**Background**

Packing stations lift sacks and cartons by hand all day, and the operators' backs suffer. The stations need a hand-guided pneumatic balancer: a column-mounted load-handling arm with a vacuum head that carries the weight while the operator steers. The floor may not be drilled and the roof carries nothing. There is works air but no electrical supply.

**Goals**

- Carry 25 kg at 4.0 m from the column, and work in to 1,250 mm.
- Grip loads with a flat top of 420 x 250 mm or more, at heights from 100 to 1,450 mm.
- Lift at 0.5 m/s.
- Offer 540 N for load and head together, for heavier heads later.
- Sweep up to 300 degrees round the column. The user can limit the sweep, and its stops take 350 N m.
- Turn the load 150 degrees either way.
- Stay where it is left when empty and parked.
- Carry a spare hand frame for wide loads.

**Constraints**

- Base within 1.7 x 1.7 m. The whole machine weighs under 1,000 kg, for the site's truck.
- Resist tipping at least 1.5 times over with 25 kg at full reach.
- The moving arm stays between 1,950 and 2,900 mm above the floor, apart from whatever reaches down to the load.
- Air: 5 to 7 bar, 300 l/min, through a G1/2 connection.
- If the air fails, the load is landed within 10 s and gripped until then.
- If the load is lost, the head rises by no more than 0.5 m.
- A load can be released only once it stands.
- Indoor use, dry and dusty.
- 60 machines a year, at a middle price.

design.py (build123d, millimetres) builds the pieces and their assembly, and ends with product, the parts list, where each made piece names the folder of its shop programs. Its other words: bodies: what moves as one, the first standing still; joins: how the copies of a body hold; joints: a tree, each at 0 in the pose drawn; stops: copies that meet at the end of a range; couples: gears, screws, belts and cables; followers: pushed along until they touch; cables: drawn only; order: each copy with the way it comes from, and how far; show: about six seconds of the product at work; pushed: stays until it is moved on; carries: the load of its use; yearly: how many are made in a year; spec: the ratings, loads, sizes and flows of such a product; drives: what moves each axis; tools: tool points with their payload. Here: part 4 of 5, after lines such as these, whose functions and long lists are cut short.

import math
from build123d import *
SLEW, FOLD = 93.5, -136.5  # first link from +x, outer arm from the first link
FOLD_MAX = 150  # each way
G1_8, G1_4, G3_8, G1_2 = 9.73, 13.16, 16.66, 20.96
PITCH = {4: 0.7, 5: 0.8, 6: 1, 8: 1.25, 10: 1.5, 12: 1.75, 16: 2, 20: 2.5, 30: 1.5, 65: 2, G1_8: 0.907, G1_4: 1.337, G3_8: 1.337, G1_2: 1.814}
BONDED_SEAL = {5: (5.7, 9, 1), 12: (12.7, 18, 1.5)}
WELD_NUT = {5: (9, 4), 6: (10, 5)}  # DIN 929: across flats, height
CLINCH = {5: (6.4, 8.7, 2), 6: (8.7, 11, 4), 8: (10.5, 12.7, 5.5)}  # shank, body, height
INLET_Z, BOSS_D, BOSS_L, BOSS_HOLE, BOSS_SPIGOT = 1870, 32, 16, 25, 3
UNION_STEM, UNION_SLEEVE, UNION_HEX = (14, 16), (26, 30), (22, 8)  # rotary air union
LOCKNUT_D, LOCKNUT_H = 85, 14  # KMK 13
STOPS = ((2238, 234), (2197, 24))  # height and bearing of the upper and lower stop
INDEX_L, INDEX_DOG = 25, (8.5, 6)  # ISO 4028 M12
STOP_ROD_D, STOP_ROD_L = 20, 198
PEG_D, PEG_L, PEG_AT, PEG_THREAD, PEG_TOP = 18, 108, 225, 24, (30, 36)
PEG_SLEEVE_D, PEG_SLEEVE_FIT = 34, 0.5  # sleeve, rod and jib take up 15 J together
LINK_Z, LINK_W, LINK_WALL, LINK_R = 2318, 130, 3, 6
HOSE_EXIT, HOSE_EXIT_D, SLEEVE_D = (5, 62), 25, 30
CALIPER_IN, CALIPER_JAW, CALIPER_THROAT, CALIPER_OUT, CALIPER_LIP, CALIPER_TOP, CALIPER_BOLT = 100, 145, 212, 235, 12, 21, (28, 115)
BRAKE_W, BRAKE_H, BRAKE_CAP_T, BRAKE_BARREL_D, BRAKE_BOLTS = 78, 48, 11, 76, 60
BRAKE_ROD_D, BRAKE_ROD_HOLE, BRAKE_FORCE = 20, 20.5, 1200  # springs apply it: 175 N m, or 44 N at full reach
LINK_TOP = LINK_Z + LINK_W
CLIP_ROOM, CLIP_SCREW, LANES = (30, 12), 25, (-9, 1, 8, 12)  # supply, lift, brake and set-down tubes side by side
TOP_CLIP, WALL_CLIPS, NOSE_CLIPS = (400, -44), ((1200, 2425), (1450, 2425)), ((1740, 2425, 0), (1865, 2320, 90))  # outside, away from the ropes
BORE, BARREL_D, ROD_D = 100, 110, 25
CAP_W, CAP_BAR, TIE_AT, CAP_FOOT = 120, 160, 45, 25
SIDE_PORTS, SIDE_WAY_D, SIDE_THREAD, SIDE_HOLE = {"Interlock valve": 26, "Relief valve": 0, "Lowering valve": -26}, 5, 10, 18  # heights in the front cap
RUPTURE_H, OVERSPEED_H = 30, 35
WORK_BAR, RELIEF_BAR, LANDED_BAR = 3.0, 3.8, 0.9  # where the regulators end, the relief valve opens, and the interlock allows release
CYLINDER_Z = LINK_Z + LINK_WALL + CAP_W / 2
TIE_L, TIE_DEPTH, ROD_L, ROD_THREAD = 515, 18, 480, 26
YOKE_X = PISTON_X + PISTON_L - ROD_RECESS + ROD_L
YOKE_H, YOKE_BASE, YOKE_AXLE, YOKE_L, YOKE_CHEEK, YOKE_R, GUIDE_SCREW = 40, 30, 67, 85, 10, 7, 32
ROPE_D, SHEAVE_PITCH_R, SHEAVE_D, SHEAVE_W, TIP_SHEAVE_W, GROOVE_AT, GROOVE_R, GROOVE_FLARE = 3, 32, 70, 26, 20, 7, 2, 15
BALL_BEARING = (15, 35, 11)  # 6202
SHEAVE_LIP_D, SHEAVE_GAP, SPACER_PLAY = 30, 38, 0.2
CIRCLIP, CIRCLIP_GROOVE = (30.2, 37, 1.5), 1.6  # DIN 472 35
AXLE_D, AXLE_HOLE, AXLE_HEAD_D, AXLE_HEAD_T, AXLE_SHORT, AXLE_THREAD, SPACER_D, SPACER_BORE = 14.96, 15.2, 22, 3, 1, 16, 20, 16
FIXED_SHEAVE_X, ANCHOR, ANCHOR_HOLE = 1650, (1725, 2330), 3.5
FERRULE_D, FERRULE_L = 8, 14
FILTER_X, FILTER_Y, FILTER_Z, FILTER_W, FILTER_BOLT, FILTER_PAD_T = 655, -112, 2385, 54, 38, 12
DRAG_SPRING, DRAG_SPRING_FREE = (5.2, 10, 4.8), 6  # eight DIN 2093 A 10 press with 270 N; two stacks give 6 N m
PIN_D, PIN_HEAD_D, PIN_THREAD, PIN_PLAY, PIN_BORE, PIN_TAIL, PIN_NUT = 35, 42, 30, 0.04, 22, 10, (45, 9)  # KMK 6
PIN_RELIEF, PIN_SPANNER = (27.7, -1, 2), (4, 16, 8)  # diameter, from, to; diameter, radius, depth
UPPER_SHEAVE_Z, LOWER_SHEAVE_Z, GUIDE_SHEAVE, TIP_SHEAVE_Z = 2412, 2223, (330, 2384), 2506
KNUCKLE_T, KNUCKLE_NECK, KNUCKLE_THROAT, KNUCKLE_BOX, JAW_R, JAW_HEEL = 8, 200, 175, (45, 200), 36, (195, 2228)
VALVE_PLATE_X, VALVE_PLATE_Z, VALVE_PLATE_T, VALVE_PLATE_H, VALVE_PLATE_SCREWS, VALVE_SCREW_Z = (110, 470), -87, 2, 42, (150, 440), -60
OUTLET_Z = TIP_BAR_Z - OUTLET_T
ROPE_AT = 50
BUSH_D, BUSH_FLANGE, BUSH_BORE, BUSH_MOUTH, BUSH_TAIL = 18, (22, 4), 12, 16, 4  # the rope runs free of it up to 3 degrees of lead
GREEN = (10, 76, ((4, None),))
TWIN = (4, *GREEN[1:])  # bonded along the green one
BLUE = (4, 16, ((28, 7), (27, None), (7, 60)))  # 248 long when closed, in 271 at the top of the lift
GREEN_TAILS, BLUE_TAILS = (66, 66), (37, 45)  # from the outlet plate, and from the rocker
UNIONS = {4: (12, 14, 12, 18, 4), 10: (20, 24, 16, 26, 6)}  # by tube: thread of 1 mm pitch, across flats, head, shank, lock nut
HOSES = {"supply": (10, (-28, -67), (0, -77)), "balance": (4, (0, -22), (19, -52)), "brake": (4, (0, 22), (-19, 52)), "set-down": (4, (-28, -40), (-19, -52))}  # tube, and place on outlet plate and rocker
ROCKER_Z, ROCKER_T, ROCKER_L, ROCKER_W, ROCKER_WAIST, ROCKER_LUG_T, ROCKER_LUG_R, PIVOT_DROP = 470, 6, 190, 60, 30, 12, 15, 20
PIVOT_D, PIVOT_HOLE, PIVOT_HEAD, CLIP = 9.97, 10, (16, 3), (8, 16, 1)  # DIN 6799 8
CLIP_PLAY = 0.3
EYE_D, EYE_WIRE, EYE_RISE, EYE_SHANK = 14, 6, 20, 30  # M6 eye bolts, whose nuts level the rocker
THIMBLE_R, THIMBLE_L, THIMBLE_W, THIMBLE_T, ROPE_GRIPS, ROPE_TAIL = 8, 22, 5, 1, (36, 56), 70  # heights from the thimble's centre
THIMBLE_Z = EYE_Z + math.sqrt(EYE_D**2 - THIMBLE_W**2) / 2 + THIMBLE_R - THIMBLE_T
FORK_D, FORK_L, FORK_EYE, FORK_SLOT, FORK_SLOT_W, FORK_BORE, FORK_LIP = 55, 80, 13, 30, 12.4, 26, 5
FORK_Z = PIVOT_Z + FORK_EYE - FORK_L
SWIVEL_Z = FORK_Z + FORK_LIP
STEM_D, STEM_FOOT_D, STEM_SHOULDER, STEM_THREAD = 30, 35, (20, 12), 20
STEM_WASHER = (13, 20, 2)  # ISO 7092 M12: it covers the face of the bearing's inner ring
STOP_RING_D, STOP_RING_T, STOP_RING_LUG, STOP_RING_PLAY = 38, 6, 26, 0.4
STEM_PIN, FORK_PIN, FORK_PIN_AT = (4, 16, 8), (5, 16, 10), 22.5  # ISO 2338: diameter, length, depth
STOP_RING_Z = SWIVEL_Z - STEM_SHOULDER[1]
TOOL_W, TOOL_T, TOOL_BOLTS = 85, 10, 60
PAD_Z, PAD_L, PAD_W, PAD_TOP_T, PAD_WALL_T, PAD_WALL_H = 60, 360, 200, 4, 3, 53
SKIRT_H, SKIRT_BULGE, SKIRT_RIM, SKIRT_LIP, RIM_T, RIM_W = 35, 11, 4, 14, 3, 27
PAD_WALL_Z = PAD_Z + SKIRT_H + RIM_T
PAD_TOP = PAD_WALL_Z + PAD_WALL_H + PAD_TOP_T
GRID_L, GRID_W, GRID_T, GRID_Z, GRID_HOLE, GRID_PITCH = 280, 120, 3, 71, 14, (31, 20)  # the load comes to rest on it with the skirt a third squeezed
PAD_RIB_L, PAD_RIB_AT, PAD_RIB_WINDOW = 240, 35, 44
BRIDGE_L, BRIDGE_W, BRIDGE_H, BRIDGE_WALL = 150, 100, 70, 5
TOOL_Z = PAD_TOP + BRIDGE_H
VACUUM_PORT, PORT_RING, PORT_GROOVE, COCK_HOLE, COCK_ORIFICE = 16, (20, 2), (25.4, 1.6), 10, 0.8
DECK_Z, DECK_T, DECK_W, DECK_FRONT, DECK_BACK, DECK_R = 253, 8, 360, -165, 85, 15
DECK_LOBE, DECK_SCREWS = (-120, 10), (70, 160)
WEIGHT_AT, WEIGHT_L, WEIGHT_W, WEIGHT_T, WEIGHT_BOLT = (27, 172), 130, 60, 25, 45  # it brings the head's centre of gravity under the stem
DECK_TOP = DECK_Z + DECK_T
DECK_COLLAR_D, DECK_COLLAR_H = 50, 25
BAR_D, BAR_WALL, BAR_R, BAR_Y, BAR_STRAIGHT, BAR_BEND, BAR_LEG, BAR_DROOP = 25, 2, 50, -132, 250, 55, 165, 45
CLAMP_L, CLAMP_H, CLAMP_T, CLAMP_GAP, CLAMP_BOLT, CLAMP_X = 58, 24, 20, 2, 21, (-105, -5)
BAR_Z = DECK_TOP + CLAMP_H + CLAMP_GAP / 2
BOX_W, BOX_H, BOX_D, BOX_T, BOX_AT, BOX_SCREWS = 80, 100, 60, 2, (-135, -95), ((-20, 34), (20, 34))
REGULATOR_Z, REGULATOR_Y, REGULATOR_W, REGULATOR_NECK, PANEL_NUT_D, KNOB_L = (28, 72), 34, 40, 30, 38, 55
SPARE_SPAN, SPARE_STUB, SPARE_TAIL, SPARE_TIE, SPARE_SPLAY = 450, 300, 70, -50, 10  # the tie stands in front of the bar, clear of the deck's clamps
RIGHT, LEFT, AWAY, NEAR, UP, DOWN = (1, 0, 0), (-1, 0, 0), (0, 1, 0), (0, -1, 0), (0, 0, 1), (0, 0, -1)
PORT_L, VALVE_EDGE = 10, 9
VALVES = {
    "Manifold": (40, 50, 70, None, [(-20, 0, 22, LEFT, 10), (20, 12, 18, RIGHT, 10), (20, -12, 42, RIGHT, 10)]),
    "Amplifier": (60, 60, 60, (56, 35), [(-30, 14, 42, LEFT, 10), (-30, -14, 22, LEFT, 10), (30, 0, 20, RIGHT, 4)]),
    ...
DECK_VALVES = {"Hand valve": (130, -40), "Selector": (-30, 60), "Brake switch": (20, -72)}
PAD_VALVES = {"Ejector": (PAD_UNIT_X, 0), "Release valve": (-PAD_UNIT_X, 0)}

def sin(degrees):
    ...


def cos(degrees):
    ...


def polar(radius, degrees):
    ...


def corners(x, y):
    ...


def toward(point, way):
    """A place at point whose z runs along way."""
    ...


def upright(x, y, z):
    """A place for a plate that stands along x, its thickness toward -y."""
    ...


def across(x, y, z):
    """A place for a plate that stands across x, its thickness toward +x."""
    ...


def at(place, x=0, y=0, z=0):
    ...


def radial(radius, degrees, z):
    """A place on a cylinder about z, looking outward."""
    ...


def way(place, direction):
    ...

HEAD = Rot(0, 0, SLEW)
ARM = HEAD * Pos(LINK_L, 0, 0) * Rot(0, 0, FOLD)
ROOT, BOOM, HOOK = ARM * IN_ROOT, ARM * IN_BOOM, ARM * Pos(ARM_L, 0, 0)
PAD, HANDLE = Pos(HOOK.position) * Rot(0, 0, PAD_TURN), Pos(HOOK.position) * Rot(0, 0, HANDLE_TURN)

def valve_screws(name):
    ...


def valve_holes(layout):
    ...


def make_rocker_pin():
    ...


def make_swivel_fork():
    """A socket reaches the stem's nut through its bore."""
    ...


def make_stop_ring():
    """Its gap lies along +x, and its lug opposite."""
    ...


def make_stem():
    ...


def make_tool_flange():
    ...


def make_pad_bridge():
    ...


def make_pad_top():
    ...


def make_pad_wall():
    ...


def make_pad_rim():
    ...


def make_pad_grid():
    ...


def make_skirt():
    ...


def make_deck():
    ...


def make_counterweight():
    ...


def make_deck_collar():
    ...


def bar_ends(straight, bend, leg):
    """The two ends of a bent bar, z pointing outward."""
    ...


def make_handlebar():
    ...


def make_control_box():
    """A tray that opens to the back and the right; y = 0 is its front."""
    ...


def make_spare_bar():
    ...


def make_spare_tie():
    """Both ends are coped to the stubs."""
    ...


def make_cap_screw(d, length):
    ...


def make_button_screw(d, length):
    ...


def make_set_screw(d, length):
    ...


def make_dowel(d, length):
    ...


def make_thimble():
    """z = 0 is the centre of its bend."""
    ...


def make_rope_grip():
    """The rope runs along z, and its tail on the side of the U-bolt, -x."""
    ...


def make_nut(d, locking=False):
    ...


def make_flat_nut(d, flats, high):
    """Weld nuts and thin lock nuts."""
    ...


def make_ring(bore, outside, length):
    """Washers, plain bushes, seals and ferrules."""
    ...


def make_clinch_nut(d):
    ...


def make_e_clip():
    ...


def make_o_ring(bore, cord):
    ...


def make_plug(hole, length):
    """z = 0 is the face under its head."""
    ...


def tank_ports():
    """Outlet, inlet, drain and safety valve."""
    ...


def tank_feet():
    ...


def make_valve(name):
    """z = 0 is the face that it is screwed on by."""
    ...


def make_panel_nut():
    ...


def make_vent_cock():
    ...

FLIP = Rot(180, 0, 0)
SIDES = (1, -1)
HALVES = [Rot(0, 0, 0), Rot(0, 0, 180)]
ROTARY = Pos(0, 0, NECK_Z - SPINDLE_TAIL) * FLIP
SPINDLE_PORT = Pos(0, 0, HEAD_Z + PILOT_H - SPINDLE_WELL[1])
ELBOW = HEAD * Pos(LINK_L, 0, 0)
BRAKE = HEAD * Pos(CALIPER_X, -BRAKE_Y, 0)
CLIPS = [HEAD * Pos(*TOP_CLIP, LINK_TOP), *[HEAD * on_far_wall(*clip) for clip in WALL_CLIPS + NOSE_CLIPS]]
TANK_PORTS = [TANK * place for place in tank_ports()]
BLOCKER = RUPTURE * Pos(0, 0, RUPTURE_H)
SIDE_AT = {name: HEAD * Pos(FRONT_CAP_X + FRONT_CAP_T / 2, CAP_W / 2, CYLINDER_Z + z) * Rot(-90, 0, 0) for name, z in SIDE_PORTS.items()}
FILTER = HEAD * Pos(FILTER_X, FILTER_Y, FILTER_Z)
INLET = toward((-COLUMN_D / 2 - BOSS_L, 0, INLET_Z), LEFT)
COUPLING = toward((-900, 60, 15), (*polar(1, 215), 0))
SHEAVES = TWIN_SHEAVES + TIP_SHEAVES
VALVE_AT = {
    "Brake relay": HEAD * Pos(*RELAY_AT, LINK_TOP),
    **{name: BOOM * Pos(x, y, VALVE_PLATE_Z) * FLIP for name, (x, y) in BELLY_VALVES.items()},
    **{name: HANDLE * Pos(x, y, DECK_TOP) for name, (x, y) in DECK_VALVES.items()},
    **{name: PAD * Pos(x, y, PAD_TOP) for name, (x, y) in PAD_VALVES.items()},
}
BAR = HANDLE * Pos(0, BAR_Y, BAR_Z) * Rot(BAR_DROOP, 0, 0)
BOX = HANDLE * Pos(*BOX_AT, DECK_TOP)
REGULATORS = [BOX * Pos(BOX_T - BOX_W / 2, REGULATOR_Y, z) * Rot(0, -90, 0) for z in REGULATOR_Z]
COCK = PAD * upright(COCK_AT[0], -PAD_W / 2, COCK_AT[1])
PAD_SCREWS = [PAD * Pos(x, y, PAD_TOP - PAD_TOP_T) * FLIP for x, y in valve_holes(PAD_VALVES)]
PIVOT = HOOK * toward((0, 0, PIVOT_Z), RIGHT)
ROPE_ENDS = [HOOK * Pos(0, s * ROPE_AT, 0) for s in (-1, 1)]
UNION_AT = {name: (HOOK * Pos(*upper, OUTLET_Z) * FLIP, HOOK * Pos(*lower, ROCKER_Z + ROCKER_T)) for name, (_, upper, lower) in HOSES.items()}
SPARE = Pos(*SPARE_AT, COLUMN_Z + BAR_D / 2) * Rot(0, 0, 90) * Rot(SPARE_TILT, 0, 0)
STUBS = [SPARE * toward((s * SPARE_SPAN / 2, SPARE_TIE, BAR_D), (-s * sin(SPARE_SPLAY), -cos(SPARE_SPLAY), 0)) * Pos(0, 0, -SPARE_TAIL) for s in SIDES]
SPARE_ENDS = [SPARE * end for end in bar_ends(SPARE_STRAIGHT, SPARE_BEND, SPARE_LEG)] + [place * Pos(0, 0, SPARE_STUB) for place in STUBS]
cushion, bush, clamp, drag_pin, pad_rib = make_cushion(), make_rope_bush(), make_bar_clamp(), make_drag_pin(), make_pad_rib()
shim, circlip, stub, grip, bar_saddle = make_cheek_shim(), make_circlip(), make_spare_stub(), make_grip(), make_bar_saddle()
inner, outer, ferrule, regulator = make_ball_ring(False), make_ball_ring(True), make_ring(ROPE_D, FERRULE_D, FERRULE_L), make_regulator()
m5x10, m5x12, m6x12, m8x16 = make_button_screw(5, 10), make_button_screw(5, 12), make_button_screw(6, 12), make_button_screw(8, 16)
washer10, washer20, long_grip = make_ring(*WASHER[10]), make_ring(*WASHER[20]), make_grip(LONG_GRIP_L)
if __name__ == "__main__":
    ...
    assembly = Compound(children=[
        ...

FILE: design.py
        *[place * Pos(0, 0, ROCKER_Z + ROCKER_T) * make_nut(6) for place in ROPE_ENDS],  # Eye nut
        *[place * Pos(0, 0, ROCKER_Z) * FLIP * make_nut(6, True) for place in ROPE_ENDS],  # Eye lock nut
        *[place * Pos(0, 0, THIMBLE_Z) * make_thimble() for place in ROPE_ENDS],  # Thimble
        *[place * Pos(0, 0, THIMBLE_Z + z) * make_rope_grip() for place in ROPE_ENDS for z in ROPE_GRIPS],  # Rope grip
        PIVOT * Pos(0, 0, FORK_D / 2) * make_rocker_pin(),  # Rocker pin-1
        PIVOT * Pos(0, 0, -FORK_D / 2 - CLIP_PLAY - CLIP[2]) * make_e_clip(),  # Pin clip-1
        HOOK * Pos(0, 0, FORK_Z) * make_swivel_fork(),  # Swivel fork-1
        HOOK * Pos(0, 0, SWIVEL_Z - CIRCLIP[2]) * circlip,  # Fork clip-1
        HOOK * Pos(FORK_PIN_AT, 0, FORK_Z + FORK_PIN[2] - FORK_PIN[1]) * make_dowel(*FORK_PIN[:2]),  # Fork pin-1
        HOOK * Pos(0, 0, STOP_RING_Z) * make_stop_ring(),  # Stop ring-1
        *[HOOK * Pos(0, 0, SWIVEL_Z + k * BALL_BEARING[2]) * outer for k in range(2)],  # Swivel bearing outer
        *[HOOK * Pos(0, 0, SWIVEL_Z + k * BALL_BEARING[2]) * inner for k in range(2)],  # Swivel bearing inner
        HOOK * Pos(0, 0, TOOL_Z + TOOL_T) * make_stem(),  # Stem-1
        HOOK * radial(STEM_SHOULDER[0] / 2 - STEM_PIN[2], 0, STOP_RING_Z + STOP_RING_T / 2) * make_dowel(*STEM_PIN[:2]),  # Stem pin-1
        HOOK * Pos(0, 0, SWIVEL_Z + 2 * BALL_BEARING[2]) * make_ring(*STEM_WASHER),  # Stem washer-1
        PAD * Pos(0, 0, SWIVEL_Z + 2 * BALL_BEARING[2] + STEM_WASHER[2]) * make_nut(12, True),  # Stem nut-1
        PAD * Pos(0, 0, TOOL_Z) * make_tool_flange(),  # Tool flange-1
        *[PAD * Pos(x, y, TOOL_Z + TOOL_T) * make_cap_screw(8, 25) for x, y in corners(TOOL_BOLTS / 2, TOOL_BOLTS / 2)],  # Tool screw
        *[PAD * Pos(x, y, TOOL_Z - BRIDGE_WALL) * FLIP * make_clinch_nut(8) for x, y in corners(TOOL_BOLTS / 2, TOOL_BOLTS / 2)],  # Tool nut
        PAD * across(0, 0, PAD_TOP + BRIDGE_H / 2) * make_pad_bridge(),  # Pad bridge-1
        PAD * Pos(0, 0, PAD_TOP - PAD_TOP_T) * make_pad_top(),  # Pad top-1

        PAD * Pos(0, 0, PAD_WALL_Z) * make_pad_wall(),  # Pad wall-1
        PAD * Pos(0, 0, PAD_WALL_Z - RIM_T) * make_pad_rim(),  # Pad rim-1
        *[PAD * upright(0, s * PAD_RIB_AT + GRID_T / 2, GRID_Z + GRID_T) * pad_rib for s in SIDES],  # Pad rib
        PAD * Pos(0, 0, GRID_Z) * make_pad_grid(),  # Pad grid-1
        PAD * Pos(0, 0, PAD_Z) * make_skirt(),  # Skirt-1
        COCK * make_vent_cock(),  # Vent cock-1
        COCK * Pos(0, 0, -PAD_WALL_T) * FLIP * make_flat_nut(G1_8, 14, 4),  # Cock nut-1
        VALVE_AT["Ejector"] * make_valve("Ejector"),  # Ejector-1
        VALVE_AT["Release valve"] * make_valve("Release valve"),  # Release valve-1
        *[VALVE_AT[name] * Pos(0, 0, PORT_GROOVE[1] / 2) * make_o_ring(*PORT_RING) for name in PAD_VALVES],  # Port O-ring
        *[place * make_ring(*BONDED_SEAL[5]) for place in PAD_SCREWS],  # Pad screw seal
        *[place * Pos(0, 0, BONDED_SEAL[5][2]) * make_button_screw(5, 16) for place in PAD_SCREWS],  # Pad screw
        HANDLE * Pos(0, 0, DECK_Z) * make_deck(),  # Deck-1
        HANDLE * Pos(*WEIGHT_AT, DECK_Z - WEIGHT_T) * make_counterweight(),  # Counterweight-1
        *[HANDLE * Pos(WEIGHT_AT[0] + s * WEIGHT_BOLT, WEIGHT_AT[1], DECK_TOP) * make_button_screw(6, 20) for s in SIDES],  # Weight screw
        HANDLE * Pos(0, 0, DECK_TOP) * make_deck_collar(),  # Deck collar-1
        *[HANDLE * toward((*polar(STEM_D / 2 + 12, a), DECK_TOP + DECK_COLLAR_H - 10), (*polar(1, a), 0)) * make_set_screw(8, 12) for a in DECK_SCREWS],  # Deck screw
        BAR * make_handlebar(),  # Handlebar-1
        *[HANDLE * across(x, BAR_Y, BAR_Z) * HALVES[1] * bar_saddle for x in CLAMP_X],  # Bar saddle
        *[HANDLE * Pos(x, BAR_Y + s * CLAMP_BOLT, DECK_Z) * FLIP * make_button_screw(6, 16) for x in CLAMP_X for s in SIDES],  # Saddle screw
        *[HANDLE * across(x, BAR_Y, BAR_Z) * clamp for x in CLAMP_X],  # Bar clamp
        *[HANDLE * Pos(x, BAR_Y + s * CLAMP_BOLT, BAR_Z + CLAMP_GAP / 2 + CLAMP_H) * make_cap_screw(6, 35) for x in CLAMP_X for s in SIDES],  # Clamp screw
        BOX * make_control_box(),  # Control box-1
        *[BOX * Pos(x, y, BOX_T) * make_clinch_nut(5) for x, y in BOX_SCREWS],  # Box nut
        *[BOX * Pos(x, y, -DECK_T) * FLIP * m5x12 for x, y in BOX_SCREWS],  # Box screw
        *[place * regulator for place in REGULATORS],  # Regulator
        *[place * Pos(0, 0, BOX_T) * make_panel_nut() for place in REGULATORS],  # Panel nut
        VALVE_AT["Hand valve"] * make_valve("Hand valve"),  # Hand valve-1
        VALVE_AT["Selector"] * make_valve("Selector"),  # Selector-1
        VALVE_AT["Brake switch"] * make_valve("Brake switch"),  # Brake switch-1
        *[HANDLE * Pos(x, y, DECK_Z) * FLIP * make_button_screw(5, 16) for x, y in valve_holes(DECK_VALVES)],  # Control screw
        SPARE * make_spare_bar(),  # Spare bar-1
        *[place * stub for place in STUBS],  # Spare stub
        SPARE * Plane(origin=(0, SPARE_TIE, BAR_D), x_dir=DOWN, z_dir=RIGHT).location * make_spare_tie(),  # Spare tie-1
        *[BAR * place * grip for place in bar_ends(BAR_STRAIGHT, BAR_BEND, BAR_LEG)],  # Grip
        *[place * long_grip for place in SPARE_ENDS],  # Long grip
        *[place * FLIP * make_plug(BAR_D - 2 * BAR_WALL, 10) for place in STUBS],  # Tube plug
    ])


# Ropes and air lines: each point is (body, place, point, heading)


def via(body, place, point, heading):
    return [body, at(place, *point), way(place, heading)]


def port(body, name, number, leaving):
    x, y, z, direction, _ = VALVES[name][4][number]
    return via(body, VALVE_AT[name], Vector(x, y, z) + Vector(direction) * PORT_L, Vector(direction) * (1 if leaving else -1))


def round_sheave(body, place, x, y, z, angles):
    sense = math.copysign(1, angles[-1] - angles[0])
    return [via(body, place, (x + SHEAVE_PITCH_R * cos(a), y, z + SHEAVE_PITCH_R * sin(a)), (-sense * sin(a), 0, sense * cos(a))) for a in angles]


def rope(s):
    """Anchor, yoke, fixed sheave, yoke again, down the elbow's axis, out to the tip, and round the thimble."""
    y, yoke, side = s * GROOVE_AT, YOKE_X + YOKE_AXLE, SHEAVE_GAP / 2
    end, eye, throat = HOOK * Pos(0, s * ROPE_AT, THIMBLE_Z), THIMBLE_R + ROPE_D / 2, ROPE_GRIPS[0] - 5
    run, rise = GUIDE_SHEAVE[0] - SHEAVE_PITCH_R, GUIDE_SHEAVE[1] - LOWER_SHEAVE_Z
    climb = math.degrees(math.atan2(rise, run) + math.asin(2 * SHEAVE_PITCH_R / math.hypot(run, rise)))
    return [
        via("jib", HEAD, (ANCHOR[0] + AXLE_D / 2 + FERRULE_L, y - side, ANCHOR[1]), LEFT), via("jib", HEAD, (ANCHOR[0] - AXLE_D, y - side, ANCHOR[1]), LEFT),
        *round_sheave("piston", HEAD, yoke, y - side, CYLINDER_Z, range(270, 89, -45)), *round_sheave("jib", HEAD, FIXED_SHEAVE_X, y, CYLINDER_Z, range(90, -91, -45)),
        *round_sheave("piston", HEAD, yoke, y + side, CYLINDER_Z, range(270, 89, -45)), *round_sheave("jib", ELBOW, -SHEAVE_PITCH_R, y, UPPER_SHEAVE_Z, (92, 45, 0)),
        *round_sheave("arm", ARM, SHEAVE_PITCH_R, y, LOWER_SHEAVE_Z, (180, 225, 270, 270 + climb)), *round_sheave("arm", ARM, GUIDE_SHEAVE[0], y, GUIDE_SHEAVE[1], (90 + climb, 95)),
        *round_sheave("arm", HOOK, -SHEAVE_PITCH_R, s * ROPE_AT, TIP_SHEAVE_Z, (95, 45, 0)), via("arm", HOOK, (0, s * ROPE_AT, OUTLET_Z - BUSH_FLANGE[1]), DOWN),
        *[via("rocker", end, (0, 0, z), DOWN) for z in (ROPE_TAIL, throat)], *[via("rocker", end, (eye * cos(a), 0, eye * sin(a)), (sin(a), 0, -cos(a))) for a in range(20, -201, -55)],
        *[via("rocker", end, (-ROPE_D, 0, z), UP) for z in (throat, ROPE_TAIL)]]


def union_end(name, on_rocker, inner):
    """A mouth of a hose's union, heading down; inner is the one at its shank."""
    _, _, head, length, _ = UNIONS[HOSES[name][0]]
    return via("rocker" if on_rocker else "arm", UNION_AT[name][on_rocker], (0, 0, -length if inner else head), DOWN if on_rocker else UP)


def to_union(name):
    """Down into a union from inside the boom."""
    tube, (x, y), _ = HOSES[name]
    bend = 3.5 * tube
    return [via("arm", HOOK, (x - bend, y, OUTLET_Z + UNIONS[tube][3] + bend), RIGHT), union_end(name, False, True)]


def spiral(name, y, start, first, tails, tube, radius, runs):
    """A recoil hose that hangs round the point y between the outlet plate and the rocker; it begins first quarter turns after start."""
    top, bottom = OUTLET_Z - tails[0], ROCKER_Z + ROCKER_T + tails[1]
    rest = top - bottom - sum(turns * pitch for turns, pitch in runs if pitch)
    steps = [(pitch or rest / turns) / 4 for turns, pitch in runs[::-1] for _ in range(4 * turns)]
    centre, points = HOOK * Pos(0, y, 0), []
    for k in range(first, len(steps)):
        z, angle = top - sum(steps[:k]), start + 90 * k
        points.append(via("arm" if z > (top + bottom) / 2 else "rocker", centre, (*polar(radius, angle), z), (*polar(radius * math.pi / 2, angle + 90), -steps[k])))
    return [union_end(name, False, False), *points, union_end(name, True, False)]


def in_clips(lane, places):
    return [via("jib", place, (x, LANES[lane], CLIP_ROOM[1] / 2), RIGHT) for place in places for x in (-10, 10)]


def past_elbow(lane):
    """Down the far side of the nose, across the elbow's axis under the guard, and up between the knuckle's cheeks."""
    y, low, half_fold = LANES[lane], LOWER_SHEAVE_Z - JAW_R - 11, ELBOW * Rot(0, 0, FOLD / 2)
    return [
        *in_clips(lane, CLIPS[3:]), via("jib", ELBOW, (-312 - y, 72, low + 70), (0.8, -0.15, -1)),
        via("jib", ELBOW, (-200, y + 35, low + 24), (1, -0.15, -0.2)), via("jib", ELBOW, (-70, y + 22, low), RIGHT), via("jib", half_fold, (0, y + 20, low), RIGHT),
        via("arm", ARM, (70, y + 22, low + 3), (1, -0.25, 0.15)), via("arm", ARM, (185, y, low + 36), (1, 0, 0.5)), via("arm", ARM, (260, y, 2280), (1, 0, 0.7)),
        via("arm", ROOT, (KNUCKLE_BOX[1] - 30, y, -92), RIGHT), via("arm", BOOM, (-10, 3 * y, -88), RIGHT)]


def along_link(lane):
    return in_clips(lane, CLIPS[1:3]) + past_elbow(lane)


def side_port(name, z, direction, leaving):
    return via("jib", SIDE_AT[name], Vector(0, 0, z) + Vector(direction) * (7 + PORT_L), Vector(direction) * (1 if leaving else -1))


def round_stem(radius, start, end, top, bottom):
    """A slack turn round the stem, so that the gripper can swivel."""
    count = round((end - start) / 60)
    fall = (bottom - top) / math.radians(end - start) / radius
    return [via("gripper", HANDLE, (*polar(radius, start + (end - start) * k / count), top + (bottom - top) * k / count), (*polar(1, start + (end - start) * k / count + 90), fall)) for k in range(count + 1)]


def line(d, finish, *points):
    return {"d": d, "finish": finish, "through": list(points)}


def on_handle(*rows):
    return [via("gripper", HANDLE, point, heading) for point, heading in rows]


def on_jib(*rows):
    return [via("jib", HEAD, point, heading) for point, heading in rows]


BLACK_TUBE, GREEN_TUBE, BLUE_TUBE, GREY_TUBE = "#17191a plastic", "#1c4a52 plastic", "#2a84bd plastic", "#4f6462 plastic"
FLOOR, MOUTH = Location(), 21 / 2 + PORT_L
# All air at 6 bar: 170 l/min to lift at 0.5 m/s and 100 while the ejector runs; nothing is electric.
# Mains: coupling, column inlet, rotary union, spindle, venting shut-off and filter-regulator. They feed the brake relay, the interlock valve and the lowering valve's pilot.
# Reserve: non-return valve, 7 l receiver, manifold in the outer arm. It feeds the amplifier and, by the green spiral, the head.
# Lift: the amplifier fills and vents the cylinder through the speed limiter, the blocking valve and the rupture valve; none of them throttles up to 0.5 m/s.
# Balance: vacuum in the pad shifts the selector from the empty regulator (0.7 bar) to the loaded one (2 bar with 25 kg), and the first blue spiral takes that to the amplifier.
#   The regulators end at 3 bar, 44 kg of load, where the base resists tipping 1.6 times over; should the amplifier fail, the relief valve opens at 3.8, before the base tips.
# Release: the lever first cuts the selector's vacuum pilot, so the cylinder falls to the empty pressure, which it can do only once the load stands.
#   Under 0.9 bar the interlock valve sends air down the set-down tube; only that air, passed by the lever, stops the ejector and opens the release valve.
#   The vent cock passes 6 l/min, which the ejector outruns: it serves to free a landed load when the air is off.
# Stop: the brake switch vents the second blue spiral; the relay drops, springs apply the brake, and the blocking valve shuts the cylinder both ways.
# Air lost or shut off: the same, and the lowering valve opens, lands 25 kg within 7 s, or 540 N within 9, and empties the cylinder, while the reserve keeps the vacuum up.
# Burst tube: the rupture valve shuts at 0.7 m/s and lets the load down at 0.25.
# Lost load: the selector drops to empty, and the overspeed valve shuts the rear port, so that an air cushion stops the head within 0.45 m.
CABLES = [
    *[line(ROPE_D, "steel", *rope(s)) for s in (-1, 1)],
    line(20, "black rubber", via("frame", COUPLING, (0, 0, 0), DOWN), *[via("frame", FLOOR, p, h) for p, h in (
        ((-735, 130, 140), (0.25, 0, 1)), ((-640, 130, 540), (0.2, 0, 1)), ((-530, 105, 985), (0.15, -0.05, 1)), ((-470, 70, 1355), (0.12, -0.08, 1)), ((-410, 35, 2150), UP),
        ((-355, 18, 2215), (1, -0.2, 0)), ((-305, 0, 2090), (0.3, 0, -1)), ((-222, 0, 1940), (0.8, 0, -1)))], via("frame", INLET, (0, 0, 35), DOWN)),
    line(12, BLACK_TUBE, via("frame", INLET, (0, 0, -20), DOWN), via("frame", FLOOR, (0, 0, INLET_Z + 70), UP), via("frame", ROTARY, (0, 0, UNION_HEX[1] + UNION_SLEEVE[1] + PORT_L), DOWN)),
    line(12, BLACK_TUBE, via("jib", SPINDLE_PORT, (0, 0, 12 + PORT_L), UP),
         *on_jib(((0, 0, LINK_Z + 12), UP), ((HOSE_EXIT[0], -55, LINK_Z + HOSE_EXIT[1]), NEAR), ((HOSE_EXIT[0], -92, LINK_Z + HOSE_EXIT[1]), NEAR), ((55, -135, 2368), (1, 0, -0.25)),
                 ((190, -88, 2345), RIGHT), ((400, -88, 2345), RIGHT)), via("jib", FILTER, (-107 - PORT_L, 0, -18), RIGHT)),
    line(10, BLACK_TUBE, via("jib", FILTER, (FILTER_W / 2 + PORT_L, -12, -18), RIGHT), *on_jib(((745, -175, 2367), NEAR), ((690, -230, 2372), LEFT), ((560, -262, 2415), (-1, -0.1, 0.4))),
         via("jib", TANK_PORTS[1], (-MOUTH, 0, 24), RIGHT)),
    line(6, BLACK_TUBE, via("jib", FILTER, (FILTER_W / 2 + PORT_L, -12, 18), RIGHT), *on_jib(((725, -110, 2440), (0, 0.4, 1)), ((685, -70, 2480), (-1, 0.3, 0.1)), ((545, -52, 2474), (-1, 0.1, -0.1))),
         port("jib", "Brake relay", 0, False)),
    line(6, GREY_TUBE, port("jib", "Brake relay", 1, True), *on_jib(((150, -25, 2478), (-1, -0.3, 0.15)), ((10, -130, 2490), (-1, -1, -0.5))), via("caliper", BRAKE, (0, 0, LINK_Z + CALIPER_TOP + BRAKE_H + PORT_L), DOWN)),
    line(4, BLACK_TUBE, port("jib", "Brake relay", 2, True), via("jib", BLOCKER, (-MOUTH, 0, 30), RIGHT)),
    line(4, BLACK_TUBE, port("jib", "Brake relay", 4, True), *on_jib(((540, 90, 2440), (0.6, 0.3, -0.7))), side_port("Interlock valve", 38, LEFT, False)),
    line(4, BLACK_TUBE, port("jib", "Brake relay", 5, True), *on_jib(((520, 92, 2410), (0.4, 0, -1))), side_port("Lowering valve", 30, LEFT, False)),
    line(10, BLACK_TUBE, via("jib", TANK_PORTS[0], (0, MOUTH, 17), AWAY), *on_jib(((85, -130, 2515), (0.3, 1, 0)), ((190, -52, 2475), (1, 0.2, -0.3)), ((*TOP_CLIP, LINK_TOP + 6), RIGHT), ((720, -50, LINK_TOP + 8), RIGHT),
         ((910, -73, 2436), (1, 0, -0.15)), ((1280, -73, 2398), RIGHT), ((1450, -73, 2452), (1, 0.15, 0.35)), ((1525, 0, 2466), (0.5, 1, 0)), ((1600, 74, 2450), (1, 0.2, -0.3))),
         *past_elbow(0), via("arm", BOOM, (95, -48, -107), (1, -0.1, -0.15)), port("arm", "Manifold", 0, False)),
    line(10, BLACK_TUBE, via("jib", BLOCKER, (MOUTH, 0, 16), RIGHT), *on_jib(((800, 60, 2470), (1, 0.3, -0.2)), ((950, 74, 2435), (1, 0, -0.12))),
         *along_link(1), via("arm", BOOM, (95, 17, -107), (1, 0.1, -0.15)), port("arm", "Speed limiter", 1, False)),
    line(4, BLUE_TUBE, port("jib", "Brake relay", 3, True), *on_jib(((690, 66, 2458), (1, 0.2, -0.15)), ((900, 70, 2420), RIGHT)),
         *along_link(2), *[via("arm", BOOM, (x, 55, -100), RIGHT) for x in VALVE_PLATE_X], *to_union("brake")),
    line(4, GREEN_TUBE, side_port("Interlock valve", 20, RIGHT, True), *on_jib(((900, 70, 2412), RIGHT)),
         *along_link(3), *[via("arm", BOOM, (x, 62, -106), RIGHT) for x in VALVE_PLATE_X], *to_union("set-down")),
    line(10, BLACK_TUBE, port("arm", "Manifold", 2, True), port("arm", "Amplifier", 0, False)),
    line(10, BLACK_TUBE, port("arm", "Amplifier", 1, True), port("arm", "Speed limiter", 0, False)),
    line(10, GREEN_TUBE, port("arm", "Manifold", 1, True), via("arm", BOOM, (500, -62, -105), RIGHT), *to_union("supply")),
    line(4, BLUE_TUBE, port("arm", "Amplifier", 2, True), *to_union("balance")),
    line(GREEN[0], GREEN_TUBE, *spiral("supply", 0, 250, 1, GREEN_TAILS, *GREEN)),
    line(TWIN[0], GREEN_TUBE, *spiral("set-down", 0, 242, 0, GREEN_TAILS, *TWIN)),
    line(BLUE[0], BLUE_TUBE, *spiral("balance", -ROPE_AT, 0, 2, BLUE_TAILS, *BLUE)),
    line(BLUE[0], BLUE_TUBE, *spiral("brake", ROPE_AT, 180, 2, BLUE_TAILS, *BLUE)),
    line(10, GREEN_TUBE, union_end("supply", True, True), *round_stem(78, 250, 610, 400, 345), port("gripper", "Hand valve", 0, False)),
    line(4, GREEN_TUBE, union_end("set-down", True, True), *round_stem(66, 230, 700, 425, 340), *on_handle(((88, 28, 315), (1, 0.1, -0.4))), port("gripper", "Hand valve", 6, False)),
    line(4, BLUE_TUBE, union_end("balance", True, True), *round_stem(46, 260, 710, 430, 320), *on_handle(((42, 45, 300), (-0.3, 1, -0.3))), port("gripper", "Selector", 2, False)),
    line(4, BLUE_TUBE, union_end("brake", True, True), *round_stem(58, 80, 560, 435, 330), *on_handle(((-20, -30, 310), (1, 0, -0.4))), port("gripper", "Brake switch", 1, False)),
    line(4, BLACK_TUBE, port("gripper", "Hand valve", 2, True), port("gripper", "Brake switch", 0, False)),
    line(6, BLACK_TUBE, port("gripper", "Hand valve", 1, True), *on_handle(((0, -40, 271), LEFT), ((-70, -15, 275), (-1, 0.8, 0.1)), ((-125, 12, 286), (-1, 0, 0.1))), via("gripper", REGULATORS[0], (0, REGULATOR_W / 2 + PORT_L, -12), NEAR)),
    line(6, BLACK_TUBE, port("gripper", "Hand valve", 5, True), *on_handle(((0, -36, 280), LEFT), ((-65, -8, 296), (-1, 0.8, 0.5)), ((-125, 14, 330), (-1, 0, 0.2))), via("gripper", REGULATORS[1], (0, REGULATOR_W / 2 + PORT_L, -12), NEAR)),
    *[line(4, BLACK_TUBE, via("gripper", place, (0, REGULATOR_W / 2 + PORT_L, -34), AWAY), port("gripper", "Selector", k, False)) for k, place in enumerate(REGULATORS)],
    line(10, GREY_TUBE, port("gripper", "Hand valve", 3, True), *on_handle(((160, -40, 425), RIGHT), ((255, -95, 300), (0.1, -0.2, -1))), via("gripper", PAD, (250, 0, PAD_TOP + 70), DOWN), port("gripper", "Ejector", 0, False)),
    line(4, BLACK_TUBE, port("gripper", "Hand valve", 4, True), *on_handle(((135, 65, 250), (-0.2, 0.3, -1))), via("gripper", PAD, (0, 85, 195), LEFT), port("gripper", "Release valve", 0, False)),
    line(4, BLACK_TUBE, port("gripper", "Release valve", 2, True), via("gripper", PAD, (0, 72, PAD_TOP + 14), RIGHT), port("gripper", "Ejector", 1, False)),
    line(4, BLACK_TUBE, port("gripper", "Release valve", 1, True), via("gripper", PAD, (0, 98, 200), RIGHT), *on_handle(((152, 65, 250), (0.2, -0.3, 1))), port("gripper", "Hand valve", 7, False)),
    line(4, BLACK_TUBE, port("gripper", "Hand valve", 8, True), port("gripper", "Selector", 3, False)),
]

# The lists that the shop works from
ORANGE, DARK, GREY, PALE, WHITE, BLACK, ZINC = "#d9481d paint", "#2f3435 paint", "#56554f paint", "#a5a18f paint", "#c9ccc7 paint", "#1b1c1d paint", "zinc steel"
S235, S355, DC01, FREE, C45 = "mild steel S235", "structural steel S355", "steel DC01", "free-cutting steel 11SMnPb30", "steel C45"
BAR_ALLOY, SHEET_ALLOY, ACETAL = "aluminium 6061-T6", "aluminium 5052-H32", "acetal (POM)"


def made(material, finish, *names):
    return {name: {"folder": name.lower().replace(" ", "_"), "material": material, "finish": finish} for name in names}


def thread(male, d, start, end, pitch=None):
    return {"male": male, "d": d, "pitch": pitch or PITCH[d], "from": start, "to": end}


def screwed(d, length):
    return [thread(True, d, (0, 0, 0), (0, 0, -length))]


def bought(name, finish, material, grams, threads=()):
    return {"bought": name, "finish": finish, "material": material, "grams": grams, **({"threads": list(threads)} if threads else {})}


def valve(name, title, finish, grams):
    return {name: bought(title, finish, "aluminium", grams, [thread(False, 5, (x, y, 0), (x, y, 12)) for x, y in valve_screws(name)])}


def inline_valve(title, finish, grams, size, length, high):
    return bought(title, finish, "brass", grams, [*screwed(size, length), thread(False, size, (0, 0, high), (0, 0, high - length - 2))])


def union(name, tube, grams):
    size, flats, _, length, high = UNIONS[tube]
    return {name: bought(f"push-in bulkhead union for {tube} mm tube, M{size} x 1", "nickel", "brass", grams, [thread(True, size, (0, 0, 0), (0, 0, -length), 1)]),
            f"{name} nut": bought(f"lock nut M{size} x 1, {flats} across flats", "nickel", "brass", grams // 6, [thread(False, size, (0, 0, 0), (0, 0, high), 1)])}


def each(name, last, first=1):
    return [f"{name}-{k}" for k in range(first, last + 1)]


def one(*names):
    return [f"{name}-1" for name in names]


def joined(how, first, *others):
    return [[first, other, how] for other in others]


def paired(how, firsts, seconds):
    return [[first, second, how] for first, second in zip(firsts, seconds)]


def put(copies, direction=None, travel=100, place=FLOOR, **words):
    step = {"put": [copies] if isinstance(copies, str) else copies, **words}
    return {**step, "from": way(place, direction), "travel": travel} if direction else step


def put_along(copies, place, *moves):
    return put(copies, path=[tuple(Vector(at(place, *move)) - place.position) for move in moves])


def group(name, *steps):
    return {"group": name, "steps": list(steps)}


def bearing(name, k):
    return [f"{name} outer-{k}", f"{name} inner-{k}"]


def taper_bearing(name, k):
    return [f"{name} cup-{k}", f"{name} cone-{k}"]


def both_sides(name, count, place, travel=60):
    """The first half of the copies come from +y, the rest from -y."""
    return [put(each(name, count // 2), AWAY, travel, place), put(each(name, count, count // 2 + 1), NEAR, travel, place)]


def halves(copies, place):
    return [put(copy, side, 150, place) for copy, side in zip(copies, (AWAY, NEAR))]


def sheave_steps(k, *spacers):
    place = SHEAVES[k - 1]
    return [put(SHEAVE_COPIES[k - 1]), put(bearing("Sheave bearing", k), UP, 40, place), put(f"Circlip-{k}", in_place="opened"),
            *[put(copy, side, 100, place) for copy, side in zip(spacers, (UP, DOWN))]]


def axle_steps(axle, k, place):
    return [put(axle, NEAR, 200, place), put(f"Axle washer-{k}", AWAY, 50, place), put(f"Axle screw-{k}", AWAY, 60, place)]


def hinge(name, on, moves, place, **words):
    return {"name": name, "type": "hinge", "on": on, "moves": moves, "at": at(place), "axis": way(place, UP), **words}


NOSE_HALVES, ARM_HALVES = ("Left nose half", "Right nose half"), ("Left arm half", "Right arm half")
SHEAVE_NAMES = ["yoke sheave right", "yoke sheave left", "fixed sheave", "upper elbow sheave", "lower elbow sheave", "guide sheave", "tip sheave right", "tip sheave left"]
SHEAVE_ON = ["piston", "piston", "jib", "jib", "arm", "arm", "arm", "arm"]
SHEAVE_COPIES = each("Twin sheave", 6) + each("Tip sheave", 2)
SHEAVE_SPACERS = [*[each("Spacer", 2 * k, 2 * k - 1) for k in range(1, 7)], ["Tip spacer-1", "Middle spacer-1"], []]
STOP_NAMES = ("upper stop", "lower stop")
INDEX_OUT = 8 * 360
PEG_BEARING = SLEW + 90
PEG_GAP = math.degrees(math.asin((PEG_SLEEVE_D + STOP_ROD_D) / 2 / PEG_AT))
SLEW_RANGE = [STOPS[0][1] - 360 + PEG_GAP - PEG_BEARING, STOPS[0][1] - PEG_GAP - PEG_BEARING]
STOPS_TOGETHER = {"lower stop index": INDEX_OUT, "lower stop": STOPS[0][1] - 360 - STOPS[1][1]}
FOLD_RANGE = [-FOLD_MAX - FOLD, FOLD_MAX - FOLD]
ROCK = 17
WORK_FORCE, LIFT_FORCE = (round(bar / 10 * math.pi / 4 * (BORE**2 - ROD_D**2), -1) for bar in (WORK_BAR, RELIEF_BAR))  # N: the second is where the relief valve opens, 700 N on the ropes

PIECES = {
    **made(S235, GREY, "Ballast slab", "Base channel", "Channel rib", "Floor pad", "Levelling foot"),
    **made(S235, "#4a4b47 paint", "Foot plate"),
    **made(S235, DARK, "Column", "Gusset", "Column flange", "Inlet boss"),
    **made(S355, "#6e675f paint", "Swivel housing"),
    **made(S355, ORANGE, "Swivel flange", "Disc flange", "Head plate", "Head cheek", "Link tube", "Link cheek", *NOSE_HALVES, "Nose end",
           "Upper lug", "Lower lug", "Fork rib", "Sheave cheek", "Receiver shelf", "Filter pad", "Elbow hub", "Knuckle cheek", *ARM_HALVES, "Bulkhead"),
    **made(S235, ORANGE, "Head back", "Link keeper", "Link spacer", "Boom", "Tip frame", "Tip bar", "Tip keeper", "Rocker", "Rocker lug",
           "Swivel fork", "Stem", "Tool flange", "Handlebar", "Spare bar", "Spare stub", "Spare tie"),
    **made(DC01, ORANGE, "Hatch", "Sheave hood", "Control box"),
    **made(S235, ZINC, "Brake disc", "Valve plate", "Stop ring"),
    **made(S235, BLACK, "Counterweight"),
    **made(S355, ZINC, "Stop collar"),
    **made(DC01, ZINC, "Cheek shim"),
    **made("alloy steel 42CrMo4", ZINC, "Stop rod", "Stop peg"),  # bought quenched and tempered
    **made(FREE, ZINC, "Spacer", "Tip spacer", "Middle spacer", "Elbow ring", "Drag pin", "Rocker pin"),
    **made(C45, "blackened steel", "Spindle", "Elbow pin", "Yoke axle", "Link axle", "Anchor pin", "Elbow axle", "Tip axle"),
    **made("hardened shaft steel", "chrome", "Piston rod"),
    **made(BAR_ALLOY, "aluminium", "Caliper", "Cylinder barrel", "Rear cap", "Front cap", "Piston", "Yoke"),
    **made(SHEET_ALLOY, PALE, "Tip cover", "Belly cover"),
    **made(SHEET_ALLOY, WHITE, "Pad top", "Pad wall", "Pad rim", "Pad rib", "Pad grid"),
    **made("aluminium 6063-T6", "#8d9088 paint", "Pad bridge"),
    **made(SHEET_ALLOY, BLACK, "Deck"),
    **made(BAR_ALLOY, BLACK, "Deck collar"),
    **made(BAR_ALLOY, "#6f6f68 paint", "Bar clamp", "Bar saddle"),
    **made("PA6", "#e6e0c8 plastic", "Twin sheave", "Tip sheave"),
    **made(ACETAL, "white plastic", "Yoke guide", "Rope bush"),
    **made(SHEET_ALLOY, "#16262a paint", "Outlet plate"),
    **made("phenolic laminate", "#5a3a22 plastic", "Friction washer"),
    **made("rubber NBR", "black rubber", "Cushion"),
    **made("PA12", "black plastic", "Sheave guard"),
    **made("foam", "#dc8157 plastic", "Skirt"),  # closed-cell EPDM sponge
    **{name: {"bought": size} for size, names in {
        "ISO4026 M20x150": ["Levelling screw"], "ISO4026 M8x12": ["Deck screw"], "ISO4026 M12x16": ["Drag screw"], "ISO4026 M6x10": ["Stop screw"],
        "ISO4032 M20": ["Levelling nut"], "ISO7040 M20": ["Ear nut"], "ISO7040 M12": ["Flange nut", "Stem nut"], "ISO7040 M8": ["Tie nut"], "CLINCH M5": ["Belly nut", "Box nut"], "CLINCH M6": ["Plate nut"],
        "ISO4035 M12": ["Drag nut"], "ISO4032 M6": ["Eye nut"], "ISO7040 M6": ["Eye lock nut"], "ISO2338 4x16": ["Stem pin"], "ISO2338 5x16": ["Fork pin"],
        "ISO4017 M20x50": ["Ear bolt"], "ISO4017 M12x60": ["Flange bolt"], "ISO4017 M12x35": ["Peg bolt"], "ISO4017 M10x25": ["Link bolt"],
        "ISO7089 M20": ["Ear washer"], "ISO7089 M10": ["Link washer"], "ISO10642 M10x25": ["Spindle screw"], "ISO10642 M8x20": ["Disc screw"],
        "ISO4762 M12x40": ["Rod screw"], "ISO4762 M8x25": ["Collar screw", "Tool screw"], "ISO4762 M6x35": ["Clamp screw"], "ISO4762 M6x55": ["Brake screw"], "ISO4762 M5x30": ["Relay screw"], "ISO7380 M6x20": ["Weight screw"],
        "ISO7380 M8x16": ["Cylinder screw", "Axle screw"], "ISO7380 M6x25": ["Guide screw"], "ISO7380 M6x16": ["Outlet screw", "Saddle screw", "Receiver screw"], "ISO7380 M6x12": ["Filter screw", "Plate screw"],
        "ISO7380 M5x16": ["Control screw", "Pad screw", "Back screw"], "ISO7380 M5x12": ["Valve screw", "Box screw"], "ISO7380 M5x10": ["Guard screw", "Belly screw", "Hatch screw"],
        "ISO7380 M5x8": ["Tip screw"], "ISO7380 M5x6": ["Clip screw"], "ISO7380 M4x10": ["Hood screw"], f"ROD M8x{TIE_L}": ["Tie rod"], "DIN6799 8": ["Pin clip"],
        "ORING 95x3": ["Cap O-ring"], "ORING 20x2": ["Port O-ring"],
        "BEARING 6202": ["Sheave bearing outer", "Sheave bearing inner", "Swivel bearing outer", "Swivel bearing inner"]}.items() for name in names},
    "Foot screw": bought("countersunk socket screw M16 x 40, ISO 10642, 10.9", "blackened steel", "steel", 70, [thread(True, 16, (0, 0, -9), (0, 0, -40))]),
    "Caliper screw": bought("shoulder screw 10 x 50 with M8, ISO 7379", "blackened steel", "steel", 45, screwed(8, 13)),
    **{name: bought(f"weld nut M{d}, DIN 929", ORANGE, "steel", 2, [thread(False, d, (0, 0, 0), (0, 0, WELD_NUT[d][1]))]) for name, d in (("Hatch nut", 5), ("Buffer nut", 6))},
    "Cock nut": bought("pipe lock nut G1/8", "nickel", "brass", 4, [thread(False, G1_8, (0, 0, 0), (0, 0, 4))]),
    **{name: {**bought(title, "blackened steel", "spring steel", grams), "flexible": True} for name, title, grams in (
        ("Circlip", "retaining ring for a 35 mm bore, DIN 472", 4), ("Fork clip", "retaining ring for a 35 mm bore, DIN 472", 4),
        ("Hub clip", "flat-wire snap ring for a 68 mm bore, SB 68", 6), ("Bush clip", "retaining ring for an 18 mm shaft, DIN 471", 1))},
    "Index screw": bought("set screw with dog point M12 x 25, ISO 4028", "blackened steel", "steel", 16, [thread(True, 12, (0, 0, INDEX_L - INDEX_DOG[1]), (0, 0, 0))]),
    "Tool nut": bought("self-clinching nut M8", ZINC, "steel", 3, [thread(False, 8, (0, 0, 0), (0, 0, CLINCH[8][2]))]),
    "Pin nut": bought("shaft nut with locking screw KMK 6, M30 x 1.5", "steel", "steel", 45, [thread(False, PIN_THREAD, (0, 0, 0), (0, 0, PIN_NUT[1]))]),
    "Drag spring": bought(f"stack of eight disc springs DIN 2093 A 10, {DRAG_SPRING_FREE} long when free", "blackened steel", "spring steel", 2),
    "Eye bolt": bought("forged eye bolt M6 x 30", ZINC, "steel", 22, [thread(True, 6, (0, 0, -EYE_D / 2 - EYE_WIRE), (0, 0, -EYE_D / 2 - EYE_WIRE - EYE_SHANK))]),
    "Thimble": bought("thimble for 3 mm wire rope", ZINC, "steel", 2.5),
    "Rope grip": bought("wire rope grip for 3 mm rope, EN 13411-5", ZINC, "steel", 14),
    "Brake pad": bought("steel-backed brake pad 40 x 6, moulded lining, friction 0.4", "#3a3632 plastic", "friction lining", 25),
    "Peg sleeve": bought("polyurethane spring tube 34 x 18, 90 Shore A", "#9aa398 plastic", "TPU", 55),
    "Grease nipple": bought("grease nipple M6, DIN 71412", ZINC, "steel", 2, screwed(6, 6)),
    "Column plug": bought("blanking plug for a 25 mm hole", "black plastic", "TPE", 4),
    "Sight plug": bought("blanking plug for a 50 mm hole", "black plastic", "TPE", 12),
    "Piston screw seal": bought("bonded seal M12, 12.7 x 18 x 1.5", ZINC, "steel", 1),
    "Pad screw seal": bought("bonded seal M5, 5.7 x 9 x 1", ZINC, "steel", 0.3),
    "Tube clip": bought("saddle clip for tubes, 30 x 12", "black plastic", "PA6", 4),
    "Axle washer": bought("heavy hardened washer M8, DIN 6340", "blackened steel", "steel", 11),
    "Guide washer": bought("large washer M6, ISO 7093", ZINC, "steel", 3),
    "Stem washer": bought("small washer M12, ISO 7092, 300 HV", ZINC, "steel", 3),
    "Main bearing cup": bought("tapered roller bearing 32013 X, 65 x 100 x 23", "steel", "steel", 220),
    "Main bearing cone": bought("tapered roller bearing 32013 X, 65 x 100 x 23", "steel", "steel", 410),
    "Elbow bearing cup": bought("sealed double-row tapered roller bearing 35 x 68 x 48", "steel", "steel", 380),
    "Elbow bearing cone": bought("sealed double-row tapered roller bearing 35 x 68 x 48", "steel", "steel", 400),
    "Lip seal": bought("shaft seal DIN 3760 80 x 100 x 10", "black rubber", "rubber NBR", 45),
    "Lock nut": bought("shaft nut with locking screw KMK 13, M65 x 2", "steel", "steel", 200, [thread(False, 65, (0, 0, 0), (0, 0, LOCKNUT_H))]),
    "Rod seal": bought("low-friction rod seal 25 x 35 x 7", "black rubber", "rubber NBR", 4),
    "Piston seal": bought("low-friction piston seal 100 x 88 x 7", "black rubber", "rubber NBR", 14),
    "Wear ring": bought("split guide ring 100 x 97 x 10", "#6b5a3c plastic", "PTFE", 12),
    "Rod bush": bought("oil-filled bronze bush 25 x 35 x 20", "bronze", "sintered bronze", 65),
    "Ferrule": bought("swaged stop for 3 mm wire rope", "steel", "steel", 5),
    "Elbow buffer": bought("rubber buffer 25 x 30 with M6 stud", "black rubber", "rubber", 22, screwed(6, 10)),
    "Grip": bought("handle grip for 25 mm tube", "black rubber", "rubber", 55),
    "Long grip": bought("long foam grip for 25 mm tube", "black rubber", "rubber", 75),
    "Tube plug": bought("ribbed end plug for 25 x 2 tube", "#d9481d plastic", "TPE", 3),
    "Hose grommet": bought("open grommet for a 25 mm hole", "black rubber", "rubber", 2),
    "Hose sleeve": bought("flanged sleeve grommet for a 30 mm hole", "black rubber", "rubber", 10),
    "Air inlet": bought("bulkhead hose connector G1/2", "nickel", "brass", 110, screwed(G1_2, 20)),
    "Supply coupling": bought("quick coupling for 12 mm hose", "nickel", "brass", 140),
    "Vent silencer": bought("vent filter and silencer G1/4", "bronze", "brass", 20, screwed(G1_4, 9)),
    "Rotary union": bought("ball-bearing rotary air union G3/8, 12 mm", "nickel", "brass", 45, screwed(G3_8, 10)),
    "Union sleeve": bought("ball-bearing rotary air union G3/8, 12 mm", "nickel", "brass", 80),

    "Spindle fitting": bought("straight push-in fitting G3/8, 12 mm", "nickel", "brass", 30, screwed(G3_8, 10)),
    "Blocking valve": bought("air-piloted 2/2 stop valve G3/8, shut both ways without pilot", "#2a2c2e paint", "aluminium", 110, screwed(G3_8, 10)),
    "Rupture valve": inline_valve("hose-rupture valve G3/8 with bleed, shuts at 230 l/min", "nickel", 60, G3_8, 10, RUPTURE_H),
    "Overspeed valve": inline_valve("excess-flow valve G1/4 with bleed, shuts at 80 l/min", "nickel", 55, G1_4, 9, OVERSPEED_H),
    "Interlock valve": bought(f"air-operated pressure sensor fitting G1/8, signals under {LANDED_BAR} bar", "#2f5f9a paint", "brass", 45, screwed(G1_8, 7)),
    "Relief valve": bought(f"sealed relief valve G1/8, {RELIEF_BAR} bar", "brass", "brass", 35, screwed(G1_8, 7)),
    "Lowering valve": bought("air-piloted 2/2 valve G1/8, open without pilot, exhaust 80 l/min", "#2a2c2e paint", "aluminium", 40, screwed(G1_8, 7)),
    "Receiver": bought("air receiver 7 l, 11 bar, certified to EN 286-1, with feet and four G3/8 ports", ORANGE, "steel", 6000, [
        thread(False, size, at(place), at(place, z=-depth)) for places, size, depth in ((tank_ports(), G3_8, BOSS_L), (tank_feet(), 6, 13)) for place in places]),
    "Safety valve": bought("certified safety valve G3/8, 8 bar", "brass", "brass", 80, screwed(G3_8, 10)),
    "Receiver elbow": bought("push-in elbow G3/8, 10 mm", "nickel", "brass", 45, screwed(G3_8, 10)),
    "Non-return valve": bought("non-return elbow G3/8, 10 mm", "nickel", "brass", 70, screwed(G3_8, 10)),
    "Drain valve": bought("condensate drain valve G3/8", "brass", "brass", 35, screwed(G3_8, 10)),
    **union("Supply union", 10, 55),
    **union("Pilot union", 4, 15),
    "Vent cock": bought(f"mini ball valve G1/8 with lever and {COCK_ORIFICE} mm restrictor", "#6f736f paint", "brass", 60, screwed(G1_8, 8)),
    "Brake cylinder": bought(f"spring-applied brake cylinder, 70 bore, {BRAKE_FORCE} N, released by 4 bar", "#d5d8d6 paint", "aluminium", 620),
    "Brake ram": bought(f"spring-applied brake cylinder, 70 bore, {BRAKE_FORCE} N, released by 4 bar", "steel", "steel", 180),
    "Service unit": bought("air service unit G3/8: venting shut-off, filter-regulator and gauge", "#33352f paint", "aluminium", 780),
    "Filter bowl": bought("air service unit G3/8: venting shut-off, filter-regulator and gauge", "#7b7a6a paint", "aluminium", 150),
    "Regulator": bought(f"panel-mount precision air regulator with locking knob, range stop at {WORK_BAR} bar", "black plastic", "aluminium", 160, [thread(True, REGULATOR_NECK, (0, 0, 0), (0, 0, 14))]),
    "Panel nut": bought("panel nut M30 x 1.5", "black plastic", "PA6-GF30", 6, [thread(False, REGULATOR_NECK, (0, 0, 0), (0, 0, 10))]),
    **valve("Manifold", "air manifold, one inlet and two outlets", "aluminium", 260),
    **valve("Amplifier", "pilot-operated relieving precision regulator G3/8", "#c8cac6 paint", 620),
    **valve("Speed limiter", "excess-flow safety valve G3/8", "#2f5f9a paint", 150),
    "Brake relay": bought("3/2 air-piloted valve G1/8, normally shut, on a sub-base with two supply taps", "#2a2c2e paint", "aluminium", 160),
    **valve("Hand valve", "twin 3/2 lever valve, pull to unlock, on a sub-base with four supply taps", BLACK, 520),
    **valve("Selector", "3/2 vacuum-piloted selector valve", BLACK, 170),
    **valve("Brake switch", "3/2 latching stop button valve", BLACK, 70),
    **valve("Ejector", "multi-stage vacuum ejector with air-saving control, stop pilot, filter, check valve and silencer", BLACK, 380),
    **valve("Release valve", "air-piloted vacuum release valve with gauge", BLACK, 290),
}
PIECES["Elbow pin"]["threads"] = [thread(True, PIN_THREAD, (0, 0, PIN_RELIEF[1]), (0, 0, -PIN_TAIL))]
PIECES["Front cap"]["threads"] = [thread(False, 8, (x, y, 0), (x, y, TIE_DEPTH)) for x, y in corners(TIE_AT, TIE_AT)]
PIECES["Wear ring"]["flexible"] = True

BODIES = {
    "frame": one("Ballast slab"),
    "upper stop": each("Stop collar", 2) + each("Collar screw", 2) + ["Stop rod-1", "Stop screw-1"],
    "lower stop": each("Stop collar", 4, 3) + each("Collar screw", 4, 3) + ["Stop rod-2", "Stop screw-2"],
    **{f"{name} index": [f"Index screw-{k}"] for k, name in enumerate(STOP_NAMES, 1)},
    "spare frame": one("Spare bar", "Spare tie") + each("Spare stub", 2) + each("Long grip", 4) + each("Tube plug", 2),
    "jib": [
        *one("Spindle", "Lock nut", "Rotary union", "Spindle fitting", "Head plate", "Head back", "Stop peg", "Peg sleeve", "Peg bolt", "Hose sleeve", "Link tube", "Sight plug", "Link keeper", *NOSE_HALVES, "Nose end", "Hatch",
             "Upper lug", "Lower lug", "Sheave hood", "Rear cap", "Overspeed valve", "Vent silencer", "Cylinder barrel", "Front cap", "Cap O-ring", "Rod seal", "Rod bush", "Link axle", "Anchor pin",
             "Rupture valve", "Blocking valve", *SIDE_PORTS, "Brake relay", "Elbow axle", "Receiver", "Receiver shelf", "Receiver elbow", "Non-return valve", "Drain valve", "Safety valve",
             "Filter pad", "Service unit", "Filter bowl", "Elbow pin", "Pin nut", "Elbow ring", "Elbow bearing cone", "Friction washer"),
        *[c for name in ("Main bearing cone", "Head cheek", "Caliper screw", "Link cheek", "Cheek shim", "Ear washer", "Ear bolt", "Ear nut", "Sheave cheek", "Elbow buffer", "Link spacer", "Ferrule", "Hose grommet",
                         "Buffer nut", "Fork rib", "Filter screw", "Relay screw", "Drag pin", "Drag spring", "Drag screw", "Drag nut") for c in each(name, 2)],
        *[c for name in ("Tube clip", "Clip screw") for c in each(name, len(CLIPS))],
        *[c for name in ("Back screw", "Link washer", "Link bolt", "Hatch screw", "Hatch nut", "Hood screw", "Tie rod", "Tie nut", "Cylinder screw", "Receiver screw") for c in each(name, 4)],
        *each("Spindle screw", 8), *each("Sheave bearing inner", 4, 3), *each("Spacer", 8, 5), *each("Axle washer", 4, 2), *each("Axle screw", 4, 2)],
    "caliper": one("Caliper", "Brake pad", "Brake cylinder") + each("Brake screw", 4),
    "brake": ["Brake ram-1", "Brake pad-2"],
